Hand-over after the visit to the restaurant group.

They want a single-door commercial reach-in refrigerator for the cooking line, holding chilled food beside the cooks all day. We should plan for 3,000 a year.

**Fit**
- It stands in a 760 mm gap with its back to a wall. It should be no deeper than 880 mm overall, handle included.
- Staff roll it out to clean, and it must pass upright through their doorways, 2,130 mm high and 860 mm clear.
- Empty, it should weigh no more than 150 kg.

**Storage**
- At least 560 litres inside.
- Three height-adjustable shelves, each for 35 kg. A full sheet pan, 457 x 660 mm, must lie flat on any of them with the door shut.
- Spills must wipe out easily, with no tight corners where they collect.

**Cooling**
- Food stays between 0.5 and 5 °C in a humid 38 °C kitchen, and the front must not drip.
- There is no drain nearby, and nobody will empty water daily.
- Supply is 115 V, 60 Hz, from an ordinary 15 A outlet (NEMA 5-15). Running current should stay under 6 A, because the circuit is shared.
- The refrigerant's global warming potential must be below 150. If it is flammable, the charge is limited to 150 g.

**Door**
- It opens with no more than 60 N at the handle, to at least 100 degrees.
- Let go below 80 degrees, it shuts by itself. Pushed wide, it stays open for loading.
- It locks with a key at night.

Our shop is a normal catering-equipment maker. We cut, punch, fold, press, weld, machine, bend tube, braze, foam and coat. Outside suppliers cover mouldings, castings, forgings, extrusions, glass, wire goods, springs, and refrigeration and electrical components.

**Design reasoning**

**What the brief fixes**

The sheet pan, the gap and the depth limit set the plan size. The main loads are 35 kg per shelf, a full cabinet on its castors, and the weight of the door on its hinges. I design each shelf for 390 N (40 kg).

**Decisions**

1. **Pan lengthwise.** Laid crosswise, a 660 mm pan between two 52 mm walls needs 764 mm before any shelf support, which is more than the gap. Lengthwise, the cabinet is 690 wide and 586 inside. The pan stops against the shelf's raised back, and its front edge lies 19 mm behind the cabinet's face. Inside volume is 586 x 723 x 1,503 mm = 637 litres.

2. **Machinery on the roof.** The condensing unit is nearly 270 mm high. Under the cabinet it would lift the lowest storage level from 188 to about 455 mm. On the roof it stands behind a 338 mm header that also carries the controls. Total height is 2,090 mm. Two 220 x 230 windows in the back serve the condenser's air.

3. **About 50 mm of foam.** Heat through the walls is about 0.023 W/m K x 5.4 m² x 35 K / 0.050 m = 87 W. Walls and door 25 mm thicker would save about a third of that, but take the depth over the handle from 875 to 925 mm. The bought unit gives 550 W at -10 °C, which leaves most of its capacity for warm food and door openings. It uses propane (R290), whose warming potential is far below 150.

4. **Skins of 0.6 mm, bonded by the foam.** About 11 m² of skin at 1 mm would add 0.4 x 7.75 x 11 = 34 kg and break the mass limit. The outer sides and front rails are 430 stainless, because a magnetic gasket must grip them. The liner is 304. Its floor and ceiling are pressed pans with R6.5 coves, and its upright rear corners are R12.

5. **A front frame that lets the liner in.** The frame is 47 mm wide and the wall 52, so the finished liner slides in from the front with nearly 4 mm to spare each side. ABS breaker strips bridge frame and liner, so that no metal joins the two round the door opening. A 15 W heater wire behind the frame should keep it above the dew point.

6. **Evaporator and two fans under the ceiling.** The fans draw air up into a housing and push it through the coil and down the back wall. The bottom of the housing is the drip tray, which falls 18 mm towards its spout.

7. **Melt water boiled off behind the cabinet.** A hose leads through the back wall to a 2.5 litre pan, where a loop of hot discharge tube dries it. A pan under the base would keep the depth limit, but the hot line would run nearly 1.8 m down among wheels and brooms. Behind the back it drops about 0.5 m. The pan and the propane line then need a guard, which stands 70 mm out and breaks the depth limit. The guard also holds the air windows off the wall. To keep the limit, the pan must go under the base, with the drain hose inside the foam and, instead of the hot line, an electric heater that can't ignite leaked propane. The condenser's air must come in through the header's front and leave upwards. The mains cord must leave upwards too: it is 8 mm thick, and only 5 mm is left behind the back. The heater's power has to be worked out within the 6 A, and the cooling tested.

8. **Magnets instead of a latch.** The strip pulls 20 N/m over a 4.4 m line, 88 N in all. The line's middle is 322 mm from the pivot and the handle 576 mm, so peeling takes 88 x 322 / 576 = 49 N. The closer adds 1.75 N m / 0.576 m = 3 N, which makes 52 N.

9. **A torsion spring in the door's foot.** A rising cam hinge is simpler. But the door weighs about 18 kg (176 N), so 1.75 N m needs 10 mm of lift per radian, or 19 mm over 110 degrees, and the gap above the door is 8 mm. The spring has 32 turns of 3.2 mm wire on a 21 mm mean diameter, which gives 0.50 N m per radian. Wound 200 degrees, it gives 1.75 N m shut and 2.7 N m open. Thrust-washer friction is about 176 N x 0.1 x 7.5 mm = 0.13 N m. A roller passes the crest of a sprung finger at 91 degrees, the door rests open at 105, and the same roller stops it at 110.

10. **Weight on the bottom hinge.** Its 10 mm S355 bracket has a 20 mm arm, to leave the castor room to swivel. At the first screw hole the stress is 176 N x 78 mm / 223 mm³ = 62 MPa. The top pin only guides, and its bracket has slots to square the door.

11. **Wire shelves on clips.** With 390 N spread evenly, the three middle cross bars each put 44 N on a 12 mm side rod that spans 592 mm between clips. The moment is 13.2 N m over 170 mm³, or 78 MPa, against 235 for the mild steel. It is worse if all 35 kg stands on the middle bar alone: 172 N x 592 mm / 4 / 170 mm³ = 150 MPa in each side rod. A 10 mm rod would reach 259 MPa and bend, and an 8 mm cross bar sooner, so the cross bars are 12 mm too. A pot 250 mm wide then gives the middle one 343 N x (531 - 125) mm / 4 / 170 mm³ = 205 MPa. Pushed to one side, the pot puts 343 x (531 - 125) / 531 = 262 N on that side's rod. That is 262 N x 592 mm / 4 / 170 mm³ = 228 MPa if the middle bar alone bears it, or 180 MPa with the load spread over 250 mm of depth. The clips' seats are 15 mm wide, for the coated rods, and the outer bars stand 3 mm clear of the clips. Slots every 25 mm set the height.

12. **Castors rated 150 kg.** Cabinet and food come to about 140 + 4 x 35 = 280 kg (three shelves and the floor). On a level floor each carries about 70 kg. On an uneven one, two castors on a diagonal can take nearly all of it, about 140 kg each, which would overload 125 kg castors by 12%. With the door open even 150 kg is too little, as the end of this text shows. The front pair has brakes.

**Making, at 3,000 a year**

- Shell, liner wall, door skins, housing, pan, guard and header sheets: laser and press brake. Each has one thickness, and the shell and door have laps for spot welds.
- Liner floor and ceiling: one pair of press dies makes both, 6,000 a year.
- Shelf rails: punched and folded. Clips: stamped.
- Tapped plates: cut from flat bar, tapped, zinc-plated. Hinge brackets: laser-cut, reamed, zinc-plated. Pins: turned.
- Shelves: rod and wire, cut, bent, resistance-welded and coated.
- Handle, end caps, keeper, spring cup: injection moulded, with draft and even walls.
- Breakers, gasket and its retainers: extruded and mitred. Trim: extruded aluminium.
- Coil tubes: bent. Fins: stamped with collars, which set the 3.5 mm pitch.
- Foam: poured in a jig that holds the skins. Plates and closed-end nuts go in first.
- Bought: condensing unit, fans, castors, controller, switches, lock, lamp, bushes, rivet nuts and fixings.

**Assembly**

1. Weld the shell with its tapped plates inside, and weld the liner.
2. Tape in the heater, slide in the liner, set the nuts, fit breakers and sleeves, and foam. Then fill the steps at the liner's floor and round the breakers' mitres with food-safe sealant.
3. Screw in the castors.
4. Hang the coil, bolt down the condensing unit, braze the lines, leak-test, evacuate and charge.
5. Fit the fan housing, drain hose, pan, guard and shelves.
6. Foam the door, then add gasket, handle and closer. Wind the spring with the bottom bracket, which the roller then holds.
7. Hang the door by both brackets, then fit header and wiring.

**Check against the brief**

- Gap of 760: met, 690 over the cabinet and about 750 with the brake pedals turned outward.
- Depth of 880: **missed**, 945 over handle and rear guard (875 without guard and pan).
- Doorway: met, 2,090 high and 690 wide.
- Mass of 150 kg: to be weighed. The estimate is 140 kg with foam of 45 kg/m³.
- Volume: met, 637 litres, or about 605 without the room that the fan housing takes.
- Shelves: met, three, each at 78 MPa under 40 kg spread evenly. With all 35 kg in one pot on the middle bar, that bar reaches 205 MPa and the side rods 150, against 235. With the pot pushed to one side, that rod reaches 180, or 228 if the middle bar gets no help, so a load test must confirm it.
- Sheet pan: met, 19 mm inside the cabinet's face.
- Wipe-clean corners: met once there is food-safe sealant in two places, which the model doesn't show. The liner's wall laps the floor with a 0.6 mm step. At the front the breaker stands about 1.7 mm above the floor, and its mitres are square. The sealant fills both steps and rounds the mitres to about 6 mm.
- 0.5 to 5 °C at 38 °C, and a dry front: to be tested.
- No drain: to be tested. The loop should dry about 0.8 litre a day, and the heater that replaces it must do as much.
- Outlet: met, 115 V parts on a NEMA 5-15P plug.
- Current under 6 A: to be tested. 355 W / 115 V is 3.1 A, or about 4 A with the motors' power factor, before the pan's heater is added.
- Refrigerant: warming potential met, about 3 against 150. The charge, about 85 g against 150 g, is to be confirmed.
- Opening force of 60 N: met at rest, 52 N. **Missed briefly**: after the door shuts on warm air, suction may ask up to about 290 N for half a minute, until the drain hose has vented the cabinet. A larger vent with a light flap must let air in sooner, sized by test to keep within 60 N.
- Opening of 100 degrees: met, 110.
- Self-closing from below 80: the crest is at 91, so the spring always pulls the door shut from there. The last few millimetres, against the gasket's lip and the door switch, are to be tested. Staying open: met, at 105. Past the crest the finger holds with up to 170 N/mm x 2.2 mm x 13 mm = 4.9 N m, against the spring's 2.7.
- Key lock: met, by a cam that turns down 10 mm into the door's top edge.

One more fault and two trade-offs remain. A full cabinet should stand with all four castors sharing the load. If it rests on two, the open door moves the weight's middle about 23 mm towards the hinges, and wheels swivelled the other way stand another 36 mm off. One castor can then take 140 x (1 + 59 / 282) = 169 kg, over its rating of 150. So stronger castors of the same height, rated for at least 170 kg, must replace these. The load on each castor must be weighed before release, with the cabinet full and its door open. Only the gasket's lip is squeezed, by 2.9 mm; the magnet's face merely lies on the frame. And the closed-end nuts take M4 x 8 screws, or M4 x 10 at the pipe and cable clips, because longer ones can bottom.

The model that follows doesn't have the pan under the base, the condenser's new air path, the cord's new way out, the stronger castors or the larger door vent yet. We can't release it until these are put right and the castors' load is weighed.

design.py (build123d, millimetres) builds the pieces and their assembly, and ends with product, the parts list, where each made piece names the folder of its shop programs. Its other words: bodies: what moves as one, the first standing still; joins: how the copies of a body hold; joints: a tree, each at 0 in the pose drawn; holds_by: the pair that keeps a setting, or hand, or load; flexible: thin and springy; stops: copies that meet at the end of a range; followers: pushed along until they touch; springs: their two ends; cables: drawn only; order: each copy with the way it comes from, and how far; show: about six seconds of the product at work; limbs: a latch, tab or flap that bends as part of its piece; carries: the load of its use; yearly: how many are made in a year; spec: the ratings, loads, sizes and flows of such a product. Part 1 of 3:

FILE: design.py
"""Single-door top-mount reach-in refrigerator on castors: 115 V, R290, 640 litres."""
import math

from build123d import *


def polar(r, angle):
    return r * math.cos(math.radians(angle)), r * math.sin(math.radians(angle))


# Cabinet: y = 0 is the face that the gasket seals on
W, D, H = 690, 775, 2090
X = W / 2
BASE_Z, DECK_Z = 128, 1751
SKIN, SHEET, PLATE = 0.6, 1, 6
FRAME, LAP = 47, 20  # front frame and welded laps
WALL, SLAB = 52, 60  # walls; floor and roof
IN_X, IN_Y, FLOOR_Z, CEILING_Z = X - WALL, D - WALL, BASE_Z + SLAB, DECK_Z - SLAB
IN_H, BACK_Y = CEILING_Z - FLOOR_Z, D - SKIN
LINER_Y, COVE, BREAKER_D, JAW, JAW_PLAY = 30, 12, 38, 1.5, 0.15
FLOOR_COVE, FLOOR_RIM, WALL_FOOT = 6.5, 22, 8  # the wall stands inside the rim of the pressed floor
CLEAR, CLINCH_HOLE = 4.5, 5.4  # for M4 screws and nuts
NUT_HOLE, NUT_HEAD, NUT_L, NUT_NECK = 6, 0.8, 11.3, 2.3  # M4 rivet nuts with closed ends, 15 long as sold and set before foaming
CASTOR_X, CASTOR_YS = 282, (68, D - 68)
CASTOR_SWIVELS = (265, 245, 210, 250)
CASTOR_RAIL, CASTOR_RAIL_Y = (680, 80, 12), 62
WHEEL_D, WHEEL_W, TRAIL = 100, 32, 36
SLEEVE_D, SLEEVE_WALL, SLEEVE_L, POUR_D, POUR_Z = 60, 2, 65, 30, 728
OUTLET, OUTLET_X, OUTLET_Z = (220, 230), 150, 1930  # two windows in the back for the condenser's air
HEATER_D, HEATER_IN, HEATER_Y = 3, 31, 35  # the frame's heater: its distance from the outside, and where its leads rise

# Door
DOOR_Z, DOOR_TOP, DOOR_FRONT, DOOR_BACK, CORNER = 136, 1744, -66, -13, 18
DOOR_H, CHANNEL = DOOR_TOP - DOOR_Z, 1.2
SEAL_IN, GROOVE, WING = 25, 8, 1.2  # gasket line from the door's edge, its groove and retainer
SEAL_W, SEAL_H = W - 2 * SEAL_IN, DOOR_H - 2 * SEAL_IN
GASKET_H, SQUEEZE = -DOOR_BACK - WING, 2.9
HANDLE_X, HANDLE_Z, HANDLE_L, HANDLE_W, HANDLE_H = -254, 958, 494, 36, 34
HANDLE_SCREWS, HANDLE_SEAT, HANDLE_WALL = 456, 29, 3
HANDLE_PLATE = (20, HANDLE_L, PLATE)
DOOR_POUR, DOOR_VENTS = (0, -40), ((-280, -40), (280, -40))  # foam goes in below and its air leaves above

# Hinges and closer. Closer, hold-open and stop are at the door's foot; the top pin only guides it.
PIVOT_X, PIVOT_Y, PIN_D, BUSH_D, SQUARE = 322, -44, 12, 14, 9
HINGE_X, HINGE_YS, ARM_W, BRACKET, HINGE_HOLE, HINGE_SET = 326, (34, 62, 90), 24, 10, 6.6, 1.5  # HINGE_SET: each way, to square the door
LOW_ARM_W = 20  # the bottom bracket's arm leaves the castor room to swivel
PIN_PLAY, PIN_FIT, PIN_HEAD = 0.06, 0.04, 2
PIVOT_PIN, STOP_PIN = (PIN_D, 18, BUSH_D, PLATE), (10, 7, 12, BRACKET)  # the journal's diameter and length, then the seat's
OPEN, CREST, HOLD_OPEN, PAST_SHUT = 110, 91, 105, 2  # the roller's track runs on past shut, so that the gasket stops the door
STOP_T, STOP_R, STOP_ANGLE, ROLLER_D, ROLLER_BORE, ROLLER_W = 6, 28, 178, 18, 12, 6
STOP_Z, STOP_HUB, STOP_FRONT, STOP_TAIL = DOOR_Z - STOP_T, STOP_R - ROLLER_D / 2 - 0.5, PIVOT_Y - DOOR_FRONT, 235
STOP_SCREWS, STOP_HOLE, STOP_SINK = ((-60, -9), (-215, -9)), 5.5, 11.2
FINGER_L, FINGER_W, FINGER_TIP, FINGER_Y, FINGER_ROOT, BUMP_R, BUMP_LIFT = 190, 19, 10, 41.5, 10, 5, 3.5
SPRING_WIRE, SPRING_R, SPRING_BEND, SPRING_PITCH, SPRING_TURNS, SPRING_LEG, PRELOAD = 3.2, 10.5, 6, 3.5, 32, 6, 200  # 1.75 N m shut, 2.7 open
SPRING_L = SPRING_LEG + SPRING_TURNS * SPRING_PITCH + 3 * SPRING_BEND
CROSS_PIN, CROSS_PIN_L, CROSS_PIN_Z = 5, 30, STOP_Z + SPRING_L - SPRING_BEND  # in the throat of the spring's hook
SHAFT_L, SQUARE_L = 150, BRACKET - 0.5
SHAFT_TOP = BASE_Z - SQUARE_L + SHAFT_L
ARBOR_D, ARBOR_WALL, ARBOR_L = 16, 1.9, 119
LEG_R, LEG_ANGLE = math.hypot(SPRING_R, SPRING_BEND), math.degrees(math.atan2(SPRING_BEND, SPRING_R))
SPRING_TURN = LEG_ANGLE - math.degrees(math.asin((SPRING_WIRE + CROSS_PIN) / 2 / LEG_R))  # lays the hook on the cross pin
LEG_AT, LEG_HOLE = polar(LEG_R, SPRING_TURN + LEG_ANGLE + 180), 3.4
CUP_D, CUP_L, CUP_WALL = 40, 134, 1.6  # its end stops the loose shaft 1 mm on, before the spring can unhook
CUP_TAPER = CUP_L * math.tan(math.radians(1))
PIVOT_PLATE, STOP_BAR = (36, 26, PLATE), (175, 20, 10)

# Header
HEADER_Z, BAND_TOP, PANEL_TOP, HEADER_Y = 1752, 1906, 2086.5, -64
CAP_W, CAP_D, CAP_WALL = 42, 67, 2.5
WEB_X, FOOT_X, POST_ZS, HEADER_SCREW_X = 307, 338, (1763, 2080), 324
HEADER_SCREW_ZS, CAP_SCREW_ZS = (1805, 1930, 2065), (1820, 2040)
PEG_D, PEG_L, PEG_Y, PEG_ZS, PEG_LIFT = 4.2, 10, -48, (1935, 2060), 10  # the panel lifts off these, for the condenser and the fuse
TRIM_Z, TRIM_H = 1823, 32
LOCK_Z, CAM_Y, CAM_SLOT = 1779, HEADER_Y + 21.2, (16, 54, 6)  # slot: middle, length, width
CONTROL_Z, CONTROLLER_X, SWITCH_X = 1872, 188, 263
CONTROLLER_CUT, SWITCH_CUT, DOOR_SWITCH_CUT = (71, 29), (22, 28.5), (26, 18)
DOOR_SWITCH_AT, PLUNGER = (95, -32), (12, 14)
COVER_X, COVER_Y, COVER_SCREWS = 298, 60, ((-250, 72), (0, 72), (250, 72))
FUSE_AT, GRIP_X, GROMMET_X, CORD_X, ENTRY_Z, STRIP_AT = (240, 30), 200, 150, 312, 1790, (160, 28)
GROMMET_HOLE, DECK_STUDS, BAND_STUD = 20, ((60, 46), (60, 28)), (60, -14)
CLIP_EAR, CLIP_FOOT, CLIP_BAND = 8, 2.4, 1.2  # P-clips: from the bore to the screw, then thicknesses
HARNESS_D, HARNESS_Y, CORD_D, CORD_Y = 10, 135, 8, 690
DECK_SCREWS = [*COVER_SCREWS, (GROMMET_X + HARNESS_D / 2 + CLIP_EAR, HARNESS_Y), (CORD_X - CORD_D / 2 - CLIP_EAR, CORD_Y)]

# Refrigeration
# Defrost is timed, with no coil probe
TUBE, TUBE_WALL, LINK, SOCKET = 9.52, 0.7, 8, 8  # the hairpins take 8 mm bends and risers
MOUNT_Z = CEILING_Z - NUT_HEAD
TUBE_PITCH, COIL_Y, COIL_Z = 32, 622, MOUNT_Z - 74
FIN_T, FIN_W, FIN_H, FIN_PITCH, FINS, FIN_HOLE = 0.2, 64, 144, 3.5, 115, 9.8
FIN_X, END_PLATE = ((FINS - 1) * FIN_PITCH + FIN_T) / 2, 1.5
HAIRPIN_L, HAIRPIN_X, LINK_LEG, MOUTH, MOUTH_CONE = 424, 216, 16, 10, 3
RISER_X, RISER_TOP = HAIRPIN_X - SOCKET + LINK_LEG + TUBE_PITCH / 2, 1830
ROW_YS = (COIL_Y - TUBE_PITCH / 2, COIL_Y + TUBE_PITCH / 2)
COIL_SCREWS = [(s * 216, COIL_Y + y) for s in (-1, 1) for y in (-42, 42)]
UNIT_PIPE_X, UNIT_L, UNIT_HOLES = 147, 430, (290, 370)
UNIT_X, UNIT_Y = -60, 365  # left of the middle, to balance the open door
UNIT_RAIL = (330, 30, 10)
LIQUID_Z, HOT_Z, SUCTION_Z, HOT_TUBE, HOT_GAP = 80, 130, 140, 6.35, 22
PIPE_Y, WRAP_D = UNIT_Y + UNIT_L / 2 - SOCKET, 26
LIQUID_X, SUCTION_X = UNIT_X - UNIT_PIPE_X, UNIT_X + UNIT_PIPE_X
SUCTION_TURN, SUCTION_Y = (-130, 690), BACK_Y - SKIN - NUT_HEAD - CLIP_BAND - WRAP_D / 2
CAPILLARY, CAPILLARY_WALL, CAPILLARY_IN = 2, 0.6, 22  # each tip goes in well past its brazing gap, whose filler would plug it
REDUCER_HEAD, REDUCER_SPIGOT, REDUCER_BORE = (LINK, 4), (6.5, 6), 2.1
SLEEVES = ((RISER_X, COIL_Y), (GROMMET_X, 450))
HOUSING_X, HOUSING_YS, HOUSING_H, TRAY_FALL, TRAY_LIP = 262, (330, 685), 140, 18, 14  # the lip is lower than the tray's front edge
TRAY_SLOPE = TRAY_FALL / (HOUSING_YS[1] - HOUSING_YS[0])
HOUSING_MID, HOUSING_HOLES = sum(HOUSING_YS) / 2, (13, 325)
HOUSING_SCREWS = [(s * (HOUSING_X + HOUSING_HOLES[0]), HOUSING_MID + k * HOUSING_HOLES[1] / 2) for s in (-1, 1) for k in (-1, 1)]
FAN_X, FAN_HOLES, FAN_BORE, GUARD_WIRE, LAMP_HOLES, EARTH_DROP, PROBE_AT = 145, 105, 115, 1.6, 130, 45, (-100, 520)
CONNECTOR, CONNECTOR_AT, CONNECTOR_PITCH = (30, 25, 16), (95, SLEEVES[1][1], CEILING_Z - 8), 4.5
DRAIN_Y, DRAIN_DROP, DRAIN_SLOPE = 672, 45, math.tan(math.radians(10))
DRAIN_Z = MOUNT_Z - HOUSING_H - TRAY_SLOPE * (DRAIN_Y - HOUSING_YS[0])
SPOUT_D, SPOUT_WALL, SPOUT_L, HOSE_D = 12, 1, 22, 16
PAN_L, PAN_W, PAN_H, PAN_Y, PAN_Z, PAN_SCREW = 560, 66, 70, BACK_Y + NUT_HEAD, 1370, (230, 78)
HOSE_Y, HOSE_Z = PAN_Y + PAN_W / 2, PAN_Z + PAN_H + 2  # its mouth is above the pan's rim: it vents the cabinet, and can't suck water back
LOOP_X, LOOP_Y, LOOP_ZS, LOOP_PAN = 255, PAN_Y + CLIP_BAND + HOT_TUBE / 2, (1490, 1560), (PAN_Y + 18, PAN_Z + 9)
LOOP_CLIPS = [(LIQUID_X, 1520, 180), (LIQUID_X, 1720, 180), (LOOP_X, 1520, 180), (-100, LOOP_ZS[1], 90), (LIQUID_X + HOT_GAP, 1720, 0)]  # x, z, the way to the screw
GUARD_X, GUARD_D, GUARD_ZS, GUARD_SCREWS = PAN_L / 2 + 4, PAN_W + 4, (1360, 1910), (295, (1410, 1720))

# Shelves
RAIL_T, RAIL_L, RAIL_Z, RAIL_YS, RAIL_H = 1.2, 1160, 320, (74, 666), 8
RAIL_SCREWS = [(y, z) for y in (-21, 21) for z in (80, RAIL_L - 80)]
SLOT, SLOT_PITCH, SLOTS, SHELF_SLOTS = (2, 14), 25, 45, (10, 23, 36)
CLIP_T, CLIP_SEAT = 1.5, 7
CLIP = [(-6, -5, 1), (-1.4, -5, 1), (-1.4, 0, 0), (0, 0, 0), (0, -19, 0.8), (-4, -19, 1), (-4, -24, 1), (3, -24, 2),
        (30, 3, 2), (30, 16, 1.5), (25.3, 16, 1.5), (25.3, CLIP_SEAT, 7.3), (10.3, CLIP_SEAT, 7.3), (10.3, 16, 1.5), (6, 16, 2), (3, CLIP_SEAT, 2), (-6, CLIP_SEAT, 1)]  # x, z, corner radius
SHELF_W, SHELF_D, SHELF_ROD, SHELF_BAR, SHELF_WIRE, WIRES, WIRE_PITCH, GUARD_H = 531, 632, 12, 12, 3.2, 17, 30, 33
BARS, BAR_PITCH = 5, 143  # the outer two lie beside the clips, and keep the shelf from sliding

UP, DOWN = (Align.CENTER, Align.CENTER, Align.MIN), (Align.CENTER, Align.CENTER, Align.MAX)
CUT = Mode.SUBTRACT


def fold(axis, span, t, *points, r=None):
    """Sheet of thickness t to the left of the sharp-cornered line through points, over span along axis; r is the inside radius of each bend."""
    plane = {"x": Plane.YZ.offset(span[0]), "y": Plane.XZ.offset(-span[1]), "z": Plane.XY.offset(span[0])}[axis]
    p = [Vector(q) for q in points]
    ways = [(b - a).normalized() for a, b in zip(p, p[1:])]
    lefts = [Vector(-way.Y, way.X) * t for way in ways]
    with BuildPart() as sheet:
        with BuildSketch(plane):
            with BuildLine():
                for side in (0, 1):
                    at = p[0] + lefts[0] * side
                    for k, inner in enumerate(r or [t] * (len(p) - 2)):
                        turn, straight = ways[k].cross(ways[k + 1]).Z, 1 + ways[k].dot(ways[k + 1])
                        corner = p[k + 1] + (lefts[k] + lefts[k + 1]) * side / straight
                        reach = (inner + t * ((turn > 0) != side)) * abs(turn) / straight
                        start = corner - ways[k] * reach
                        Line(at, start)
                        at = corner + ways[k + 1] * reach
                        TangentArc(start, at, tangent=ways[k])
                    Line(at, p[-1] + lefts[-1] * side)
                Line(p[0], p[0] + lefts[0])
                Line(p[-1], p[-1] + lefts[-1])
            make_face()
        extrude(amount=span[1] - span[0], dir=plane.z_dir)
    return sheet.part


def tube(path, d, wall=0):
    with BuildPart() as bent:
        with BuildSketch(Plane(path @ 0, z_dir=path % 0)):
            Circle(d / 2)
            if wall:
                Circle(d / 2 - wall, mode=CUT)
        sweep(path=path)
    return bent.part


def route(r, *points):
    with BuildLine() as line:
        FilletPolyline(*points, radius=r)
    return line.wire()


def u_turn(leg):
    with BuildLine() as line:
        Line((0, -TUBE_PITCH / 2), (leg, -TUBE_PITCH / 2))
        JernArc((leg, -TUBE_PITCH / 2), (1, 0), TUBE_PITCH / 2, 180)
        Line((leg, TUBE_PITCH / 2), (0, TUBE_PITCH / 2))
    return line.wire()


def hose_z(y):
    """The height of the drain hose where it falls through the back wall."""
    return DRAIN_Z - DRAIN_DROP - DRAIN_SLOPE * (y - DRAIN_Y)


def mitred(length, outline, holes=()):
    """One side of a frame: a profile along z, x outward, with the given length at x = 0."""
    with BuildPart() as strip:
        with BuildSketch():
            Polygon(*outline, align=None)
            for hole in holes:
                Polygon(*hole, align=None, mode=CUT)
        extrude(amount=length / 2 + 20, both=True)
        for s in (-1, 1):
            split(bisect_by=Plane((0, 0, s * length / 2), z_dir=(1, 0, -s)))
    return strip.part


def drafted(plane, w, h, depth, draft=1, r=0):
    """A block that narrows from plane along its normal."""
    lean = 2 * depth * math.tan(math.radians(draft))
    with BuildPart() as block:
        for rise, less in ((0, 0), (depth, lean)):
            with BuildSketch(plane.offset(rise)):
                RectangleRounded(w - less, h - less, r) if r else Rectangle(w - less, h - less)
        loft(ruled=True)
    return block.part


# ---- Cabinet shell; z = 0 at the base's underside, or at the deck's top

def make_left_side():
    top = H - BASE_Z
    with BuildPart() as side:
        add(fold("z", (0, top - 3 * SKIN), SKIN, (LAP - X, D), (-X, D), (-X, 0), (FRAME - X, 0)))
        add(fold("y", (3 * SKIN, D - 3 * SKIN), SKIN, (15 - X, top), (-X, top), (-X, 0)))
        with Locations([(-X, y, DECK_Z - BASE_Z - 1) for y in (0, D)]):  # a nick in each long bend, which leaves its flange whole
            Box(4, 4, 2, mode=CUT)
        with BuildSketch(Plane.XZ), Locations([(-HEADER_SCREW_X, z - BASE_Z) for z in HEADER_SCREW_ZS]):
            SlotOverall(CLEAR + 4, CLEAR, rotation=90)  # sets the header's height over the door
        extrude(amount=-SKIN, mode=CUT)
    return side.part


def make_right_side():
    with BuildPart() as side:
        add(make_left_side().mirror(Plane.YZ))
        with Locations((HINGE_X, 0, DECK_Z - BASE_Z - 0.5)):  # window for the top hinge
            Box(ARM_W + 2 * HINGE_SET + 1, 4, PLATE + 3, align=UP, mode=CUT)
    return side.part


def make_back():
    """It rises to the top and braces the sides of the machine bay.."""
    half, top = X - 2.5 * SKIN, H - SKIN - BASE_Z
    with BuildPart() as back:
        add(fold("x", (-half, half), SKIN, (0, 0), (0, top), (-LAP, top)))
        with BuildSketch(Plane.XZ), Locations((0, -BASE_Z)):
            with Locations((-OUTLET_X, OUTLET_Z), (OUTLET_X, OUTLET_Z)):
                RectangleRounded(*OUTLET, 20)
            for x, z, d in ((0, hose_z(BACK_Y), HOSE_D + 0.5), (CORD_X, ENTRY_Z, GROMMET_HOLE), (0, POUR_Z, POUR_D), *[(at.position.X, at.position.Z, NUT_HOLE) for at in BACK_SEATS]):
                with Locations((x, z)):
                    Circle(d / 2)
        extrude(amount=SKIN, mode=CUT)
    return back.part


def shell_pan():
    x, y = X - SKIN, BACK_Y - SKIN
    with BuildPart() as pan:
        add(fold("y", (SKIN + 1, y - 2 * SHEET), SHEET, (-x, LAP), (-x, 0), (x, 0), (x, LAP)))
        add(fold("x", (2 * SHEET - x, x - 2 * SHEET), SHEET, (SKIN + 1, 0), (y, 0), (y, LAP)))
        with Locations([(HINGE_X, y) for y in HINGE_YS]):
            Hole(HINGE_HOLE / 2, 5)
    return pan.part


def make_base():
    with BuildPart() as base:
        add(shell_pan())
        with Locations([(s * CASTOR_X, y) for s in (-1, 1) for y in CASTOR_YS]):
            Hole(6.5, 5)
    return base.part


def make_roof_deck():
    with BuildPart() as deck:
        add(shell_pan().mirror(Plane.XY))
        with Locations(*SLEEVES):
            Hole(SLEEVE_D / 2 + 0.2, 5)
        with Locations((UNIT_X, UNIT_Y)), GridLocations(*UNIT_HOLES, 2, 2):
            Hole(4.5, 5)
        with Locations(*DECK_SCREWS):
            Hole(NUT_HOLE / 2, 5)
        with Locations((0, HEATER_Y)):
            Hole(GROMMET_HOLE / 2, 5)
        with Locations(STRIP_AT), GridLocations(16, 0, 2, 1):
            Hole(0.85, 5)
        with Locations(*DECK_STUDS):
            Hole(2, 5)
    return deck.part


def make_front_rail():
    half = X - FRAME - 0.2
    return fold("x", (-half, half), SKIN, (0, SLAB - WALL + FRAME - SHEET), (0, 0), (LAP, 0))


def tapped_plate(size, holes):
    with BuildPart() as plate:
        Box(*size, align=UP)
        for x, y, d in holes:
            with Locations((x, y)):
                Hole(d / 2)
    return plate.part


CASTOR_RAIL_TAPS = [(s * CASTOR_X, CASTOR_YS[0] - CASTOR_RAIL_Y, 12) for s in (-1, 1)] + [(HINGE_X, y - CASTOR_RAIL_Y, 6) for y in HINGE_YS]
HINGE_PLATE, HINGE_PLATE_TAPS = (30, 80, 12), [(0, y - HINGE_YS[1], 6) for y in HINGE_YS]
UNIT_RAIL_TAPS = [(s * UNIT_HOLES[0] / 2, 0, 8) for s in (-1, 1)]
HANDLE_PLATE_TAPS = [(0, s * HANDLE_SCREWS / 2, 5) for s in (-1, 1)]
STOP_BAR_X, STOP_BAR_Y = [sum(v) / 2 for v in zip(*STOP_SCREWS)]
STOP_BAR_TAPS = [(x - STOP_BAR_X, 0, 5) for x, _ in STOP_SCREWS]


def make_castor_rail():
    return tapped_plate(CASTOR_RAIL, CASTOR_RAIL_TAPS)


def make_hinge_plate():
    return tapped_plate(HINGE_PLATE, HINGE_PLATE_TAPS)


def make_unit_rail():
    return tapped_plate(UNIT_RAIL, UNIT_RAIL_TAPS)


# ---- Liner; z = 0 at the floor's or the ceiling's inner face

def make_liner_wall():
    with BuildPart() as wall:
        add(fold("z", (WALL_FOOT, IN_H - WALL_FOOT), SKIN, (-IN_X, LINER_Y), (-IN_X, IN_Y), (IN_X, IN_Y), (IN_X, LINER_Y), r=(COVE, COVE)))
        with BuildSketch(Plane.YZ), Locations([(y, RAIL_Z - FLOOR_Z) for y in RAIL_YS]), Locations(RAIL_SCREWS):
            Circle(NUT_HOLE / 2)
        extrude(amount=X, both=True, mode=CUT)
        with BuildSketch(Plane.XZ), Locations((0, hose_z(IN_Y) - FLOOR_Z)):
            Circle(HOSE_D / 2 + 0.25)
        extrude(amount=-D, mode=CUT)
    return wall.part

def floor_form(t, front=LINER_Y, rim=FLOOR_RIM):
    """The floor's inside, or with t its outside."""
    with BuildPart() as form:
        with BuildSketch(Plane.XY.offset(-t)) as plan, Locations((0, front)):
            Rectangle(2 * (IN_X + SKIN + t), IN_Y + SKIN + t - front, align=(Align.CENTER, Align.MIN))
            fillet(plan.vertices().group_by(Axis.Y)[-1], COVE + SKIN + t)
        extrude(amount=rim + t)
        fillet(form.edges().group_by(Axis.Z)[0].sort_by(Axis.Y)[1:], FLOOR_COVE + t)
    return form.part


def make_liner_floor():  # a pressed pan with coved corners; its flat front edge goes into the breaker
    with BuildPart() as floor:
        add(floor_form(SKIN))
        add(floor_form(0), mode=CUT)
        with Locations([(s * (IN_X + SKIN), LINER_Y) for s in (-1, 1)]):
            Box(2 * FLOOR_COVE + 2, 2 * (BREAKER_D - LINER_Y + JAW_PLAY), 3 * FLOOR_RIM, mode=CUT)
    return floor.part


CEILING_HOLES = [(*at, SLEEVE_D - 2 * SLEEVE_WALL) for at in SLEEVES] + [(*at, NUT_HOLE) for at in (*COIL_SCREWS, *HOUSING_SCREWS, PROBE_AT)]

def make_liner_ceiling():
    with BuildPart() as ceiling:
        add(make_liner_floor().mirror(Plane.XY))
        for x, y, d in CEILING_HOLES:
            with Locations((x, y)):
                Hole(d / 2, 5)
    return ceiling.part


JAW_IN, JAW_OUT = -JAW_PLAY - JAW, SKIN + JAW_PLAY + JAW
BREAKER = [(7.5, 0), (7.5, -0.5), (2.5, -1.5),  # its lip is feathered, and clears the gasket's swing
           (JAW_IN, 20), (JAW_IN, BREAKER_D), (JAW_IN + 0.8, BREAKER_D), (-JAW_PLAY, BREAKER_D - 2), (-JAW_PLAY, LINER_Y - JAW_PLAY),
           (SKIN + JAW_PLAY, LINER_Y - JAW_PLAY), (SKIN + JAW_PLAY, BREAKER_D - 2), (JAW_OUT - 0.8, BREAKER_D), (JAW_OUT, BREAKER_D),  # the groove takes the liner's edge, in sealant
           (JAW_OUT, LINER_Y - JAW), (-JAW_PLAY, LINER_Y - JAW), (-JAW_PLAY, 20.3), (3.7, 0)]


def make_side_breaker():
    return mitred(IN_H, BREAKER)


def make_cross_breaker():
    return mitred(2 * IN_X, BREAKER)


def make_sleeve():
    with BuildPart() as sleeve:
        Cylinder(SLEEVE_D / 2, SLEEVE_L, align=UP)
        Hole(SLEEVE_D / 2 - SLEEVE_WALL)
    return sleeve.part


CASTOR_RAILS = [Pos(0, CASTOR_RAIL_Y, BASE_Z + SHEET), Pos(0, D - CASTOR_RAIL_Y, BASE_Z + SHEET) * Rot(Z=180)]
UNIT_RAILS = [Pos(UNIT_X, UNIT_Y + s * UNIT_HOLES[1] / 2, DECK_Z - SHEET - UNIT_RAIL[2]) for s in (-1, 1)]
HINGE_PLATE_AT = Pos(HINGE_X, HINGE_YS[1], DECK_Z - SHEET - HINGE_PLATE[2])
HEATER_HALF = [(4, HEATER_Y, DECK_Z + 12), (4, HEATER_Y, DECK_Z - HEATER_IN),
               *[(x, SKIN + HEATER_D / 2, z) for x, z in ((4, DECK_Z - HEATER_IN), (X - HEATER_IN, DECK_Z - HEATER_IN), (X - HEATER_IN, BASE_Z + HEATER_IN))]]
HEATER = route(10, *HEATER_HALF, *[(-x, y, z) for x, y, z in reversed(HEATER_HALF)])  # taped behind the frame, so that it doesn't sweat
HOSE = route(24, (0, DRAIN_Y, DRAIN_Z - 4), *[(0, y, hose_z(y)) for y in (DRAIN_Y, HOSE_Y)], (0, HOSE_Y, HOSE_Z))  # its corrugations are not drawn


def foam_block():
    with BuildPart() as block, Locations((0, SKIN, BASE_Z + SHEET)):
        Box(W - 2 * SKIN, BACK_Y - 2 * SKIN, DECK_Z - BASE_Z - 2 * SHEET, align=(Align.CENTER, Align.MIN, Align.MIN))
    return block.part


def foam_room():
    """What the liner and the breakers keep free of foam."""
    with BuildPart() as room, Locations((0, SKIN, (FLOOR_Z + CEILING_Z) / 2)):
        Box(2 * (IN_X + SKIN), IN_Y, IN_H + 2 * SKIN, align=(Align.CENTER, Align.MIN, Align.CENTER))
        Box(2 * (IN_X + JAW_OUT), BREAKER_D - SKIN, IN_H + 2 * JAW_OUT, align=(Align.CENTER, Align.MIN, Align.CENTER))
        Box(W - 2 * FRAME, LINER_Y - JAW - SKIN, IN_H + 2 * (WALL - FRAME), align=(Align.CENTER, Align.MIN, Align.CENTER))
    return room.part


def make_cabinet_foam():  # polyurethane, poured between shell and liner
    with BuildPart() as foam:
        add(foam_block())
        add(foam_room(), mode=CUT)
        for places, size in ((CASTOR_RAILS, CASTOR_RAIL), (UNIT_RAILS, UNIT_RAIL), ([HINGE_PLATE_AT], HINGE_PLATE)):
            with Locations(places):
                Box(*size, align=UP, mode=CUT)
        with Locations([(s * CASTOR_X, y, BASE_Z) for s in (-1, 1) for y in CASTOR_YS]):
            Cylinder(7, 27, align=UP, mode=CUT)
        with Locations(NUT_SEATS):
            Cylinder(NUT_HOLE / 2, NUT_HEAD + NUT_L, align=DOWN, mode=CUT)
        with Locations((0, 0, DECK_Z)):  # for the heater's leads and their grommet
            Box(GROMMET_HOLE + 10, HEATER_Y + GROMMET_HOLE / 2 + 2, HEATER_IN + 2 * HEATER_D, align=(Align.CENTER, Align.MIN, Align.MAX), mode=CUT)
        with Locations([(*at, CEILING_Z) for at in SLEEVES]):
            Cylinder(SLEEVE_D / 2, SLAB, align=UP, mode=CUT)
        with BuildSketch(Plane.XZ), Locations((0, (BASE_Z + DECK_Z) / 2)):  # under the heater's tape
            for way, mode in ((1, Mode.ADD), (-1, CUT)):
                RectangleRounded(W - 2 * (HEATER_IN - way * HEATER_D), DECK_Z - BASE_Z - 2 * (HEATER_IN - way * HEATER_D), 10 + way * HEATER_D, mode=mode)
        extrude(amount=-SKIN - HEATER_D - 0.6, mode=CUT)
        add(tube(HOSE, HOSE_D + 0.1), mode=CUT)
    return foam.part


# ---- Door; z = 0 at its lower edge

def make_door_pan():
    lip = X - SEAL_IN + GROOVE / 2
    with BuildPart() as pan:
        add(fold("z", (0, DOOR_H), SKIN, (-lip, DOOR_BACK), (-X, DOOR_BACK), (-X, DOOR_FRONT), (X, DOOR_FRONT), (X, DOOR_BACK), (lip, DOOR_BACK),
                 r=(SKIN, CORNER - SKIN, CORNER - SKIN, SKIN)))
        with BuildSketch(Plane.XZ), Locations((HANDLE_X, HANDLE_Z - DOOR_Z)), GridLocations(0, HANDLE_SCREWS, 1, 2):
            Circle(2.75)
        extrude(amount=-DOOR_FRONT, mode=CUT)
    return pan.part


def door_channel():
    front, lip = DOOR_FRONT + SKIN, X - SEAL_IN + GROOVE / 2 - 0.2
    with BuildPart() as channel:
        with BuildSketch() as web:
            with Locations((0, front + 2 * CHANNEL)):
                Rectangle(W - 2 * SKIN - 0.4, DOOR_BACK - front - 4 * CHANNEL, align=(Align.CENTER, Align.MIN))
            fillet(web.vertices().group_by(Axis.Y)[0], CORNER - 2)
        extrude(amount=CHANNEL)
        add(fold("x", (-lip, lip), CHANNEL, (PIVOT_Y, 0), (DOOR_BACK, 0), (DOOR_BACK, SEAL_IN - GROOVE / 2)))
        add(fold("x", (-PIVOT_X + 25, PIVOT_X - 25), CHANNEL, (front, 15), (front, 0), (PIVOT_Y, 0)))
    return channel.part


def make_bottom_channel():
    with BuildPart() as channel:
        add(door_channel())
        with Locations((PIVOT_X, PIVOT_Y)):
            Hole(CROSS_PIN_L / 2 + 1, 5)
            with Locations(*STOP_SCREWS):
                Hole(STOP_HOLE / 2, 5)
        with Locations(DOOR_POUR):
            Hole(12, 5)
    return channel.part


def make_top_channel():
    with BuildPart() as channel:
        add(door_channel().mirror(Plane.XY))
        with Locations((PIVOT_X, PIVOT_Y)):
            Hole(BUSH_D / 2 + 0.25, 5)
        with Locations(*DOOR_VENTS):
            Hole(1.5, 5)
        with BuildSketch(), Locations((CAM_SLOT[0], CAM_Y)):
            SlotOverall(*CAM_SLOT[1:])
        extrude(amount=-CHANNEL, mode=CUT)
    return channel.part


def make_inner_panel():
    with BuildPart() as panel:
        with BuildSketch(Plane.XZ):
            Rectangle(SEAL_W - GROOVE, SEAL_H - GROOVE)
        extrude(amount=SKIN)
    return panel.part


def both_sides(*half):
    return [*half, *[(-x, y) for x, y in reversed(half)]]


RETAINER = both_sides((2.7, -6.8), (2.7, -1.6), (1.3, -1.6), (1.3, 0), (10, 0), (10, -WING), (3.9, -WING), (3.9, -8))
DART = both_sides((1.1, 0), (1.1, -1.7), (2, -1.7), (2, -2.4), (0.7, -6))
GASKET = [(9, GASKET_H), (-1.6, GASKET_H), (-1.6, GASKET_H - 2), (-8.6, GASKET_H + SQUEEZE), (-9, GASKET_H + SQUEEZE - 0.4), (-1.6, GASKET_H - 2.7),  # the lip points inward, and trails at the hinge
          (-1.6, 7.8), (-9, 7.8), (-9, 7), (-4, 4), (-9, 1), (-9, 0), *DART[::-1], (9, 0), (9, 1), (4, 4), (9, 7)]
MAGNET = [(-0.8, GASKET_H - 3.5), (8.2, GASKET_H - 3.5), (8.2, GASKET_H - 0.5), (-0.8, GASKET_H - 0.5)]
GASKET_ROOMS = [[(-0.9, GASKET_H - 3.6), (8.3, GASKET_H - 3.6), (8.3, GASKET_H - 0.5), (-0.9, GASKET_H - 0.5)],  # for the magnet
                both_sides((8, 1), (3, 4), (8.3, 7.2)),  # bellows, soft enough for the magnet to draw out
                both_sides((0.3, -5.4), (1.4, -2.3), (0.5, -2.3), (0.5, 0))]  # the dart is hollow, and folds through the retainer's slot under a thumb


def make_side_retainer():
    return mitred(SEAL_H, RETAINER)


def make_cross_retainer():
    return mitred(SEAL_W, RETAINER)


def make_side_gasket():
    return mitred(SEAL_H, GASKET, GASKET_ROOMS)


def make_cross_gasket():
    return mitred(SEAL_W, GASKET, GASKET_ROOMS)


def make_side_magnet():
    return mitred(SEAL_H, MAGNET)


def make_cross_magnet():
    return mitred(SEAL_W, MAGNET)


def handle_body(wall=0):
    with BuildPart() as body:
        add(drafted(Plane.XY, HANDLE_W - 2 * wall, HANDLE_L - 2 * wall, HANDLE_H - wall, r=4.5 - wall))
        fillet(body.edges().group_by(Axis.Z)[-1], 4 - wall)
    return body.part


def handle_wells():
    with BuildPart() as wells, Locations((0, 0, HANDLE_SEAT)), GridLocations(0, HANDLE_SCREWS, 1, 2):
        Cone(5.5, 5.7, HANDLE_H - HANDLE_SEAT, align=UP)
    return wells.part


def make_handle():
    """z = 0 lies on the door; the fingers go in from +x, behind the front wall."""
    inside, grip = HANDLE_H - HANDLE_WALL, HANDLE_SCREWS - 40
    with BuildPart() as handle:
        add(handle_body())
        add(handle_body(HANDLE_WALL), mode=CUT)
        add(drafted(Plane((HANDLE_W / 2, 0, 0)), 12, grip, inside - 6), mode=CUT)
        with GridLocations(0, HANDLE_SCREWS, 1, 2):
            Cone(5.5, 6, inside, align=UP)
            with Locations((0, 0, HANDLE_SEAT - 2.5)):
                Cone(7.8, 7.9, inside - HANDLE_SEAT + 2.5, align=UP)
            Cone(3.6, 3.3, HANDLE_SEAT, align=UP, mode=CUT)
        add(handle_wells(), mode=CUT)
    return handle.part


def make_handle_plate():
    return tapped_plate(HANDLE_PLATE, HANDLE_PLATE_TAPS)


def make_stop_bar():
    return tapped_plate(STOP_BAR, STOP_BAR_TAPS)


def make_pivot_plate():
    return tapped_plate(PIVOT_PLATE, [(0, 0, BUSH_D)])


def cup_body():
    with BuildPart() as body:
        Cone(CUP_D / 2 - CUP_TAPER, CUP_D / 2, CUP_L, align=DOWN)
        Cylinder(CUP_D / 2 + 1, CUP_WALL, align=DOWN)
    return body.part


def make_spring_cup():  # keeps the foam from the closer
    bore = CUP_D / 2 - CUP_WALL
    with BuildPart() as cup:
        add(cup_body())
        Cone(bore - CUP_TAPER, bore, CUP_L - CUP_WALL, align=DOWN, mode=CUT)
    return cup.part


def keeper_body():
    with BuildPart() as body:
        add(drafted(Plane.XY.reverse(), CAM_SLOT[1] + 6, CAM_SLOT[2] + 6, 15, r=3))
        add(drafted(Plane.XY.reverse(), CAM_SLOT[1] + 14, CAM_SLOT[2] + 14, 2, r=3))
        fillet(body.faces().filter_by(Plane.XY).sort_by(Axis.Z)[1].inner_wires()[0].edges(), 0.8)
    return body.part


def make_keeper():  # pocket under the lock's slot
    with BuildPart() as keeper:
        add(keeper_body())
        add(drafted(Plane.XY.reverse(), CAM_SLOT[1] + 2, CAM_SLOT[2] + 2, 13, r=1), mode=CUT)
        fillet(keeper.faces().filter_by(Plane.XY).sort_by(Axis.Z)[1].edges(), 0.8)
    return keeper.part


DOOR_MID = DOOR_Z + DOOR_H / 2
HANDLE_PLATE_AT = Pos(HANDLE_X, DOOR_FRONT + SKIN, HANDLE_Z) * Rot(X=-90)
PIVOT_PLATE_AT, STOP_BAR_AT = Location((PIVOT_X, PIVOT_Y, DOOR_TOP - CHANNEL), (180, 0, 0)), Pos(PIVOT_X + STOP_BAR_X, PIVOT_Y + STOP_BAR_Y, DOOR_Z + CHANNEL)
CUP_AT, KEEPER_AT = Location((PIVOT_X, PIVOT_Y, DOOR_Z + CHANNEL), (180, 0, 0)), Pos(CAM_SLOT[0], CAM_Y, DOOR_TOP - CHANNEL)


def door_block():
    with BuildPart() as block:
        with Locations((0, DOOR_FRONT + SKIN, DOOR_MID)):
            Box(W - 2 * SKIN, DOOR_BACK - DOOR_FRONT - 2 * SKIN, DOOR_H - 2 * CHANNEL, align=(Align.CENTER, Align.MIN, Align.CENTER))
        fillet(block.edges().filter_by(Axis.Z).group_by(Axis.Y)[0], CORNER - SKIN)
    return block.part


def door_groove():
    with BuildPart() as groove:
        with BuildSketch(Plane.XZ.offset(SKIN - DOOR_BACK)), Locations((0, DOOR_MID)):
            Rectangle(SEAL_W + GROOVE - 0.2, SEAL_H + GROOVE - 0.2)
            Rectangle(SEAL_W - GROOVE + 0.2, SEAL_H - GROOVE + 0.2, mode=CUT)
        extrude(amount=8 - WING - SKIN)
    return groove.part


def make_door_foam():  # polyurethane, poured between the door's skins
    with BuildPart() as foam:
        add(door_block())
        add([door_groove(), CUP_AT * cup_body(), KEEPER_AT * keeper_body()], mode=CUT)
        for place, size in ((HANDLE_PLATE_AT, HANDLE_PLATE), (PIVOT_PLATE_AT, PIVOT_PLATE), (STOP_BAR_AT, STOP_BAR)):
            with Locations(place):
                Box(*size, align=UP, mode=CUT)
        with Locations(PIVOT_PLATE_AT):
            Cylinder(BUSH_D / 2 + 1, 16, align=UP, mode=CUT)
    return foam.part



BRACKET_HOLES = [(HINGE_X - PIVOT_X, y - PIVOT_Y) for y in HINGE_YS]
STOP_AT = polar(STOP_R, STOP_ANGLE)


def bracket(t, width, lobes=(), slot=0):
    arm = HINGE_X - PIVOT_X
    with BuildPart() as plate:
        with BuildSketch():
            Circle(13)
            with Locations((arm, -PIVOT_Y - 10)):
                Rectangle(width, 12)
            for at, r in lobes:
                with Locations(at):
                    Circle(r)
            make_hull()
            with Locations((arm, -PIVOT_Y - 10)):
                Rectangle(width, HINGE_YS[-1] + 22, align=(Align.CENTER, Align.MIN))
            with Locations(BRACKET_HOLES):
                SlotCenterToCenter(slot, HINGE_HOLE, mode=CUT) if slot else Circle(HINGE_HOLE / 2, mode=CUT)
        extrude(amount=t)
    return plate.part


def make_top_bracket():
    with BuildPart() as plate:
        add(bracket(PLATE, ARM_W, slot=2 * HINGE_SET))
        Hole(PIVOT_PIN[2] / 2)
    return plate.part


def make_bottom_bracket():
    with BuildPart() as plate:
        add(bracket(BRACKET, LOW_ARM_W, [(STOP_AT, 16)]))
        with Locations(STOP_AT):
            Hole(STOP_PIN[2] / 2)
        Box(SQUARE + 0.2, SQUARE + 0.2, BRACKET, align=UP, mode=CUT)
    return plate.part


def headed_pin(journal, length, seat, depth):
    """z = 0 is under the head, which sets how far the journal stands out of its bracket."""
    with BuildPart() as pin:
        Cylinder(seat / 2 + 2, PIN_HEAD, align=DOWN)
        Cylinder((seat + PIN_FIT) / 2, depth, align=UP)
        chamfer(pin.edges().sort_by(Axis.Z)[-1], 0.5)
        Cylinder((journal - PIN_PLAY) / 2, depth + length, align=UP)
        chamfer(pin.edges().sort_by(Axis.Z)[-1], 0.5)
    return pin.part


def make_pivot_pin():
    return headed_pin(*PIVOT_PIN)


def make_stop_pin():
    return headed_pin(*STOP_PIN)


def make_roller():
    with BuildPart() as roller:
        Cylinder(ROLLER_D / 2, ROLLER_W, align=UP)
        Hole(ROLLER_BORE / 2)
    return roller.part


def make_stop_plate():
    """The closer's flange. The roller passes under its sprung finger at CREST, which then holds the door at HOLD_OPEN, and meets its nose at OPEN."""
    bump = Vector(polar(STOP_R + ROLLER_D / 2 + BUMP_R, STOP_ANGLE - CREST)) - (0, BUMP_LIFT)
    with BuildPart() as plate:
        with BuildSketch() as outline:
            with Locations((bump.X + BUMP_R - 1, FINGER_Y)):
                RectangleRounded(STOP_TAIL + bump.X + BUMP_R - 1, FINGER_Y + STOP_FRONT, 2, align=Align.MAX)
            SlotArc(CenterArc((0, 0), STOP_R, STOP_ANGLE + PAST_SHUT, -OPEN - PAST_SHUT, mode=Mode.PRIVATE), ROLLER_D + 1, mode=CUT)  # the roller's track
            with BuildSketch(mode=CUT):  # the finger tapers, for an even stress
                with Locations([(-x, FINGER_Y - w - FINGER_ROOT) for x, w in ((FINGER_L, FINGER_W), (STOP_R - 6, FINGER_TIP))]):
                    Circle(FINGER_ROOT)
                make_hull()
            Circle(STOP_HUB)
            with Locations(bump):
                Circle(BUMP_R)
            with Locations(Rot(Z=STOP_ANGLE - OPEN) * Pos(0, -ROLLER_D / 2)):
                Rectangle(STOP_R + 5, STOP_HUB - ROLLER_D / 2, align=(Align.MIN, Align.MAX))
            with Locations((X - PIVOT_X - 0.5, FINGER_Y)):  # nose and bump stay within the door's side and clear of the frame
                Rectangle(2 * STOP_TAIL, 100, align=Align.MAX, mode=Mode.INTERSECT)
            for near, r in ((polar(STOP_HUB, STOP_ANGLE - OPEN - 30), 8), (bump - (BUMP_R, 1), 3)):
                fillet(outline.vertices().sort_by_distance(near)[0], r)
        extrude(amount=STOP_T)
        Hole(BUSH_D / 2)
        with Locations(LEG_AT):
            Hole(LEG_HOLE / 2)
        with Locations([Location(at, (180, 0, 0)) for at in STOP_SCREWS]):
            CounterSinkHole(STOP_HOLE / 2, STOP_SINK / 2, counter_sink_angle=90)
    return plate.part


def make_closer_shaft():
    with BuildPart() as shaft:
        Cylinder((PIN_D - PIN_PLAY) / 2, SHAFT_L, align=UP)
        with Locations((0, 0, SHAFT_L)):
            Hole(2.5, 13)
        with BuildSketch(Plane.XY.offset(SHAFT_L)):
            Circle(PIN_D)
            Rectangle(SQUARE, SQUARE, mode=CUT)
        extrude(amount=-SQUARE_L, mode=CUT)
        with Locations((0, 0, SHAFT_TOP - CROSS_PIN_Z)):
            Cylinder(CROSS_PIN / 2, 2 * PIN_D, rotation=(0, 90, 0), mode=CUT)
    return shaft.part


def make_arbor():  # carries the coils, clear of the cup
    with BuildPart() as arbor:
        Cylinder(ARBOR_D / 2, ARBOR_L, align=UP)
        Hole(ARBOR_D / 2 - ARBOR_WALL)
    return arbor.part

def make_closer_spring():  # left-handed: opening the door winds it tighter; its leg stands in the stop plate, and its hook goes round the cross pin
    rise, top = SPRING_LEG + SPRING_BEND, SPRING_L - 2 * SPRING_BEND
    leg = route(SPRING_BEND, (SPRING_R, SPRING_BEND, 0), (SPRING_R, SPRING_BEND, rise), (SPRING_R, -0.5, rise))
    with BuildLine(Plane.YZ.offset(SPRING_R)) as hook:
        Line((0.5, top), (0, top))
        ThreePointArc((0, top), (-SPRING_BEND, top + SPRING_BEND), (0, SPRING_L))
        Line((0, SPRING_L), (SPRING_LEG, SPRING_L))
    with BuildPart() as spring:
        with Locations((0, 0, rise - SPRING_WIRE / 2)):  # the coils are drawn as a plain ring
            Cylinder(SPRING_R + SPRING_WIRE / 2, SPRING_TURNS * SPRING_PITCH + SPRING_WIRE, align=UP)
            Hole(SPRING_R - SPRING_WIRE / 2)
        for end in (leg, hook.wire()):
            add(tube(end, SPRING_WIRE - 0.02))
    return spring.part


# ---- Header; z = 0 at the lower edge of each piece

def make_header_panel():
    """It stands on the band between the caps, hooked over four pegs."""
    high, x, back = PANEL_TOP - BAND_TOP, X - CAP_W - 1, HEADER_Y / 2
    with BuildPart() as panel:
        add(fold("z", (2 * SHEET, high - 2 * SHEET), SHEET, (-x, back), (-x, HEADER_Y), (x, HEADER_Y), (x, back)))
        add(fold("x", (2 * SHEET - x, x - 2 * SHEET), SHEET, (HEADER_Y + LAP, high), (HEADER_Y, high), (HEADER_Y, 0), (HEADER_Y + LAP, 0)))
        with BuildSketch(Plane.YZ), Locations([(PEG_Y, z - PEG_LIFT - BAND_TOP) for z in PEG_ZS]):
            SlotCenterPoint((0, PEG_LIFT / 2 + 1), (0, 0), PEG_D + 0.4)
            SlotCenterPoint((LAP / 2, 0), (0, 0), PEG_D + 2)
        extrude(amount=X, both=True, mode=CUT)
    return panel.part

def make_control_band():
    """Its ends close the wiring's room, and rise as posts that carry the caps and the panel."""
    high, half, post = BAND_TOP - HEADER_Z, WEB_X - 2 * SHEET, [z - HEADER_Z for z in POST_ZS]
    with BuildPart() as band:
        add(fold("z", (2 * SHEET, high - 2 * SHEET), SHEET, (-WEB_X, -3 * SHEET), (-WEB_X, HEADER_Y), (WEB_X, HEADER_Y), (WEB_X, -3 * SHEET)))
        add(fold("z", post, SHEET, (-FOOT_X, -SHEET), (-WEB_X, -SHEET), (-WEB_X, HEADER_Y + 3 * SHEET)))
        add(fold("z", post, SHEET, (WEB_X, HEADER_Y + 3 * SHEET), (WEB_X, -SHEET), (FOOT_X, -SHEET)))
        add(fold("x", (-half, half), SHEET, (-2, high), (HEADER_Y, high), (HEADER_Y, 0), (-2, 0)))
        with BuildSketch(Plane.XZ), Locations([(s * HEADER_SCREW_X, z - HEADER_Z) for s in (-1, 1) for z in HEADER_SCREW_ZS]):
            Circle(CLINCH_HOLE / 2)
        extrude(amount=SHEET, mode=CUT)
        with BuildSketch(Plane.YZ):
            for y, zs, d in ((HEADER_Y / 2, CAP_SCREW_ZS, CLEAR), (PEG_Y, PEG_ZS, PEG_D)):
                with Locations([(y, z - HEADER_Z) for z in zs]):
                    Circle(d / 2)
        extrude(amount=X, both=True, mode=CUT)
        with BuildSketch(Plane.XZ.offset(-HEADER_Y)):
            with Locations((0, LOCK_Z - HEADER_Z)):  # 19 mm cam lock
                Circle(9.6)
                Rectangle(20, 16.2, mode=Mode.INTERSECT)
            for x, size in ((CONTROLLER_X, CONTROLLER_CUT), (SWITCH_X, SWITCH_CUT)):
                with Locations((x, CONTROL_Z - HEADER_Z)):
                    Rectangle(*size)
        extrude(amount=-SHEET, mode=CUT)
        with BuildSketch():  # openings for the lock's cam, the door switch and the earth stud
            with Locations((CAM_SLOT[0], CAM_Y)):
                SlotOverall(*CAM_SLOT[1:])
            with Locations(DOOR_SWITCH_AT):
                Rectangle(*DOOR_SWITCH_CUT)
            with Locations(BAND_STUD):
                Circle(2)
        extrude(amount=SHEET, mode=CUT)
    return band.part


TRIM_L = W - 2 * CAP_W - 0.6


def make_trim():
    with BuildPart() as trim:
        with BuildSketch() as section:
            Rectangle(TRIM_H, 4, align=(Align.CENTER, Align.MIN))
            with Locations((0, 15)), GridLocations(TRIM_H / 2 - 1.5, 0, 2, 1):  # two flutes between three ribs
                Circle(12.3, mode=CUT)
            fillet(section.vertices().group_by(Axis.Y)[-1], 1)
        extrude(amount=TRIM_L / 2, both=True)
    return trim.part


def cap_body(wall=0):
    """x = 0 is the open side. With a wall it is the room inside, which runs out at the back and below."""
    high, past = H - HEADER_Z, 5 * bool(wall)
    plane = Plane.YZ.shift_origin((0, (wall - CAP_D + past) / 2, (high - wall - past) / 2))
    with BuildPart() as body:
        add(drafted(plane, CAP_D - wall + past, high - wall + past, CAP_W - wall, 0.6))
        fillet(body.faces().sort_by(Axis.X)[-1].edges().sort_by(Axis.Y)[0], CORNER - wall)
        fillet([e for e in body.faces().sort_by(Axis.Z)[-1].edges() if e.center().X > 1 and e.center().Y < -1], 3.5 - wall)
    return body.part


def make_right_cap():
    web = WEB_X - X + CAP_W
    with BuildPart() as cap:
        add(cap_body())
        add(cap_body(CAP_WALL), mode=CUT)
        with Locations([Location((web, HEADER_Y / 2, z - HEADER_Z), (0, 90, 0)) for z in CAP_SCREW_ZS]):  # screw bosses
            Cone(4, 4.4, CAP_W - CAP_WALL - web, align=UP)
            Cone(2.4, 2.25, 19, align=UP, mode=CUT)
            Cone(1.9, 1.55, CAP_W - CAP_WALL - web, align=UP, mode=CUT)
    return cap.part


def make_left_cap():
    return make_right_cap().mirror(Plane.YZ)


def make_control_cover():  # closes the wiring behind the band
    high = BAND_TOP - DECK_Z  # its top laps over the band's flange
    with BuildPart() as cover:
        add(fold("x", (SHEET - COVER_X, COVER_X - SHEET), SHEET, (-10, high), (COVER_Y, high), (COVER_Y, NUT_HEAD), (COVER_Y + LAP, NUT_HEAD)))
        add(fold("z", (NUT_HEAD + 2 * SHEET, high - SHEET), SHEET, (-COVER_X, 2), (-COVER_X, COVER_Y), (COVER_X, COVER_Y), (COVER_X, 2)))
        with Locations(*COVER_SCREWS):
            Hole(CLEAR / 2, 5)
        with Locations((*FUSE_AT, high)):
            Hole(6.35, 5)
        with BuildSketch(Plane.XZ.offset(-COVER_Y)):
            with Locations((GRIP_X, ENTRY_Z - DECK_Z)):
                Circle(7)
                Rectangle(15, 12.6, mode=Mode.INTERSECT)
            with Locations((GROMMET_X, ENTRY_Z - DECK_Z)):
                Circle(GROMMET_HOLE / 2)
        extrude(amount=-SHEET, mode=CUT)
    return cover.part



def make_fin_stack():
    """The fins lie in x and y and are stacked along z; their collars space them."""
    with BuildPart() as fins:
        with Locations([(0, 0, k * FIN_PITCH) for k in range(FINS)]):
            Box(FIN_W, FIN_H, FIN_T, align=UP)
        with GridLocations(TUBE_PITCH, TUBE_PITCH, 2, 4):
            Cylinder(FIN_HOLE / 2 + FIN_T, 2 * FIN_X, align=UP)
            Hole(FIN_HOLE / 2)
    return fins.part


def make_right_end_plate():
    """x = 0 lies on the last fin, y = 0 on the coil's middle, z = 0 on the ceiling's nuts; the front flange stops air going round the coil."""
    t, front, low = END_PLATE, -52, -FIN_H - 6
    with BuildPart() as plate:
        add(fold("y", (front + 2 * t, 56), t, (28, 0), (0, 0), (0, low)))
        add(fold("z", (low, -2 * t), t, (0, 56), (0, front), (HOUSING_X - FIN_X - 3, front)))
        with BuildSketch(Plane.YZ), Locations((0, COIL_Z - MOUNT_Z)), GridLocations(TUBE_PITCH, TUBE_PITCH, 2, 4):
            Circle(FIN_HOLE / 2)
        extrude(amount=t, mode=CUT)
        with Locations([(x - FIN_X, y - COIL_Y) for x, y in COIL_SCREWS[2:]]):
            Hole(CLEAR / 2, 5)
    return plate.part


def make_left_end_plate():
    return make_right_end_plate().mirror(Plane.YZ)


TOP_TUBE_Z = COIL_Z + 1.5 * TUBE_PITCH
SLEEVE_TOP = CEILING_Z + SKIN + SLEEVE_L
HAIRPIN, RETURN_BEND = u_turn(HAIRPIN_L), u_turn(LINK_LEG)
RISER = route(TUBE_PITCH / 2, (HAIRPIN_X - SOCKET - RISER_X, 0, 0), (0, 0, 0), (0, 0, RISER_TOP - TOP_TUBE_Z))
# The capillary is soldered along the suction line, whose gas it warms and dries. It feeds the rear row, and the gas leaves by the front one.
SUCTION_PLAN = [(RISER_X, SUCTION_Y), (SUCTION_TURN[0], SUCTION_Y), SUCTION_TURN, (SUCTION_X, SUCTION_TURN[1])]
SUCTION_LINE, SUCTION_WRAP = [route(20, (RISER_X, ROW_YS[0], z - DECK_Z), *[(*at, SUCTION_Z) for at in ((RISER_X, ROW_YS[0]), *SUCTION_PLAN, (SUCTION_X, y))])
                              for z, y in ((RISER_TOP - SOCKET, PIPE_Y), (SLEEVE_TOP, PIPE_Y + SOCKET))]
CAPILLARY_Y, CAPILLARY_Z = PIPE_Y + 38, SUCTION_Z - (TUBE + CAPILLARY) / 2 - 0.02
CAPILLARY_PATH = route(20, (RISER_X, ROW_YS[1], RISER_TOP + REDUCER_HEAD[1] - CAPILLARY_IN - DECK_Z), *[(*at, CAPILLARY_Z) for at in ((RISER_X, ROW_YS[1]), *SUCTION_PLAN, (SUCTION_X, CAPILLARY_Y))],
                       *[(*at, LIQUID_Z) for at in ((SUCTION_X, CAPILLARY_Y), (LIQUID_X, CAPILLARY_Y), (LIQUID_X, PIPE_Y + SOCKET - CAPILLARY_IN))])
HOT_LOOP = route(16, (LIQUID_X, PIPE_Y, DECK_Z + HOT_Z), (LIQUID_X, LOOP_Y, DECK_Z + HOT_Z), (LIQUID_X, LOOP_Y, LOOP_ZS[0]), (LIQUID_X, *LOOP_PAN), (LOOP_X, *LOOP_PAN),
                 *[(LOOP_X, LOOP_Y, z) for z in LOOP_ZS], *[(LIQUID_X + HOT_GAP, y, z) for y, z in ((LOOP_Y, LOOP_ZS[1]), (LOOP_Y, DECK_Z + HOT_Z), (PIPE_Y, DECK_Z + HOT_Z))])
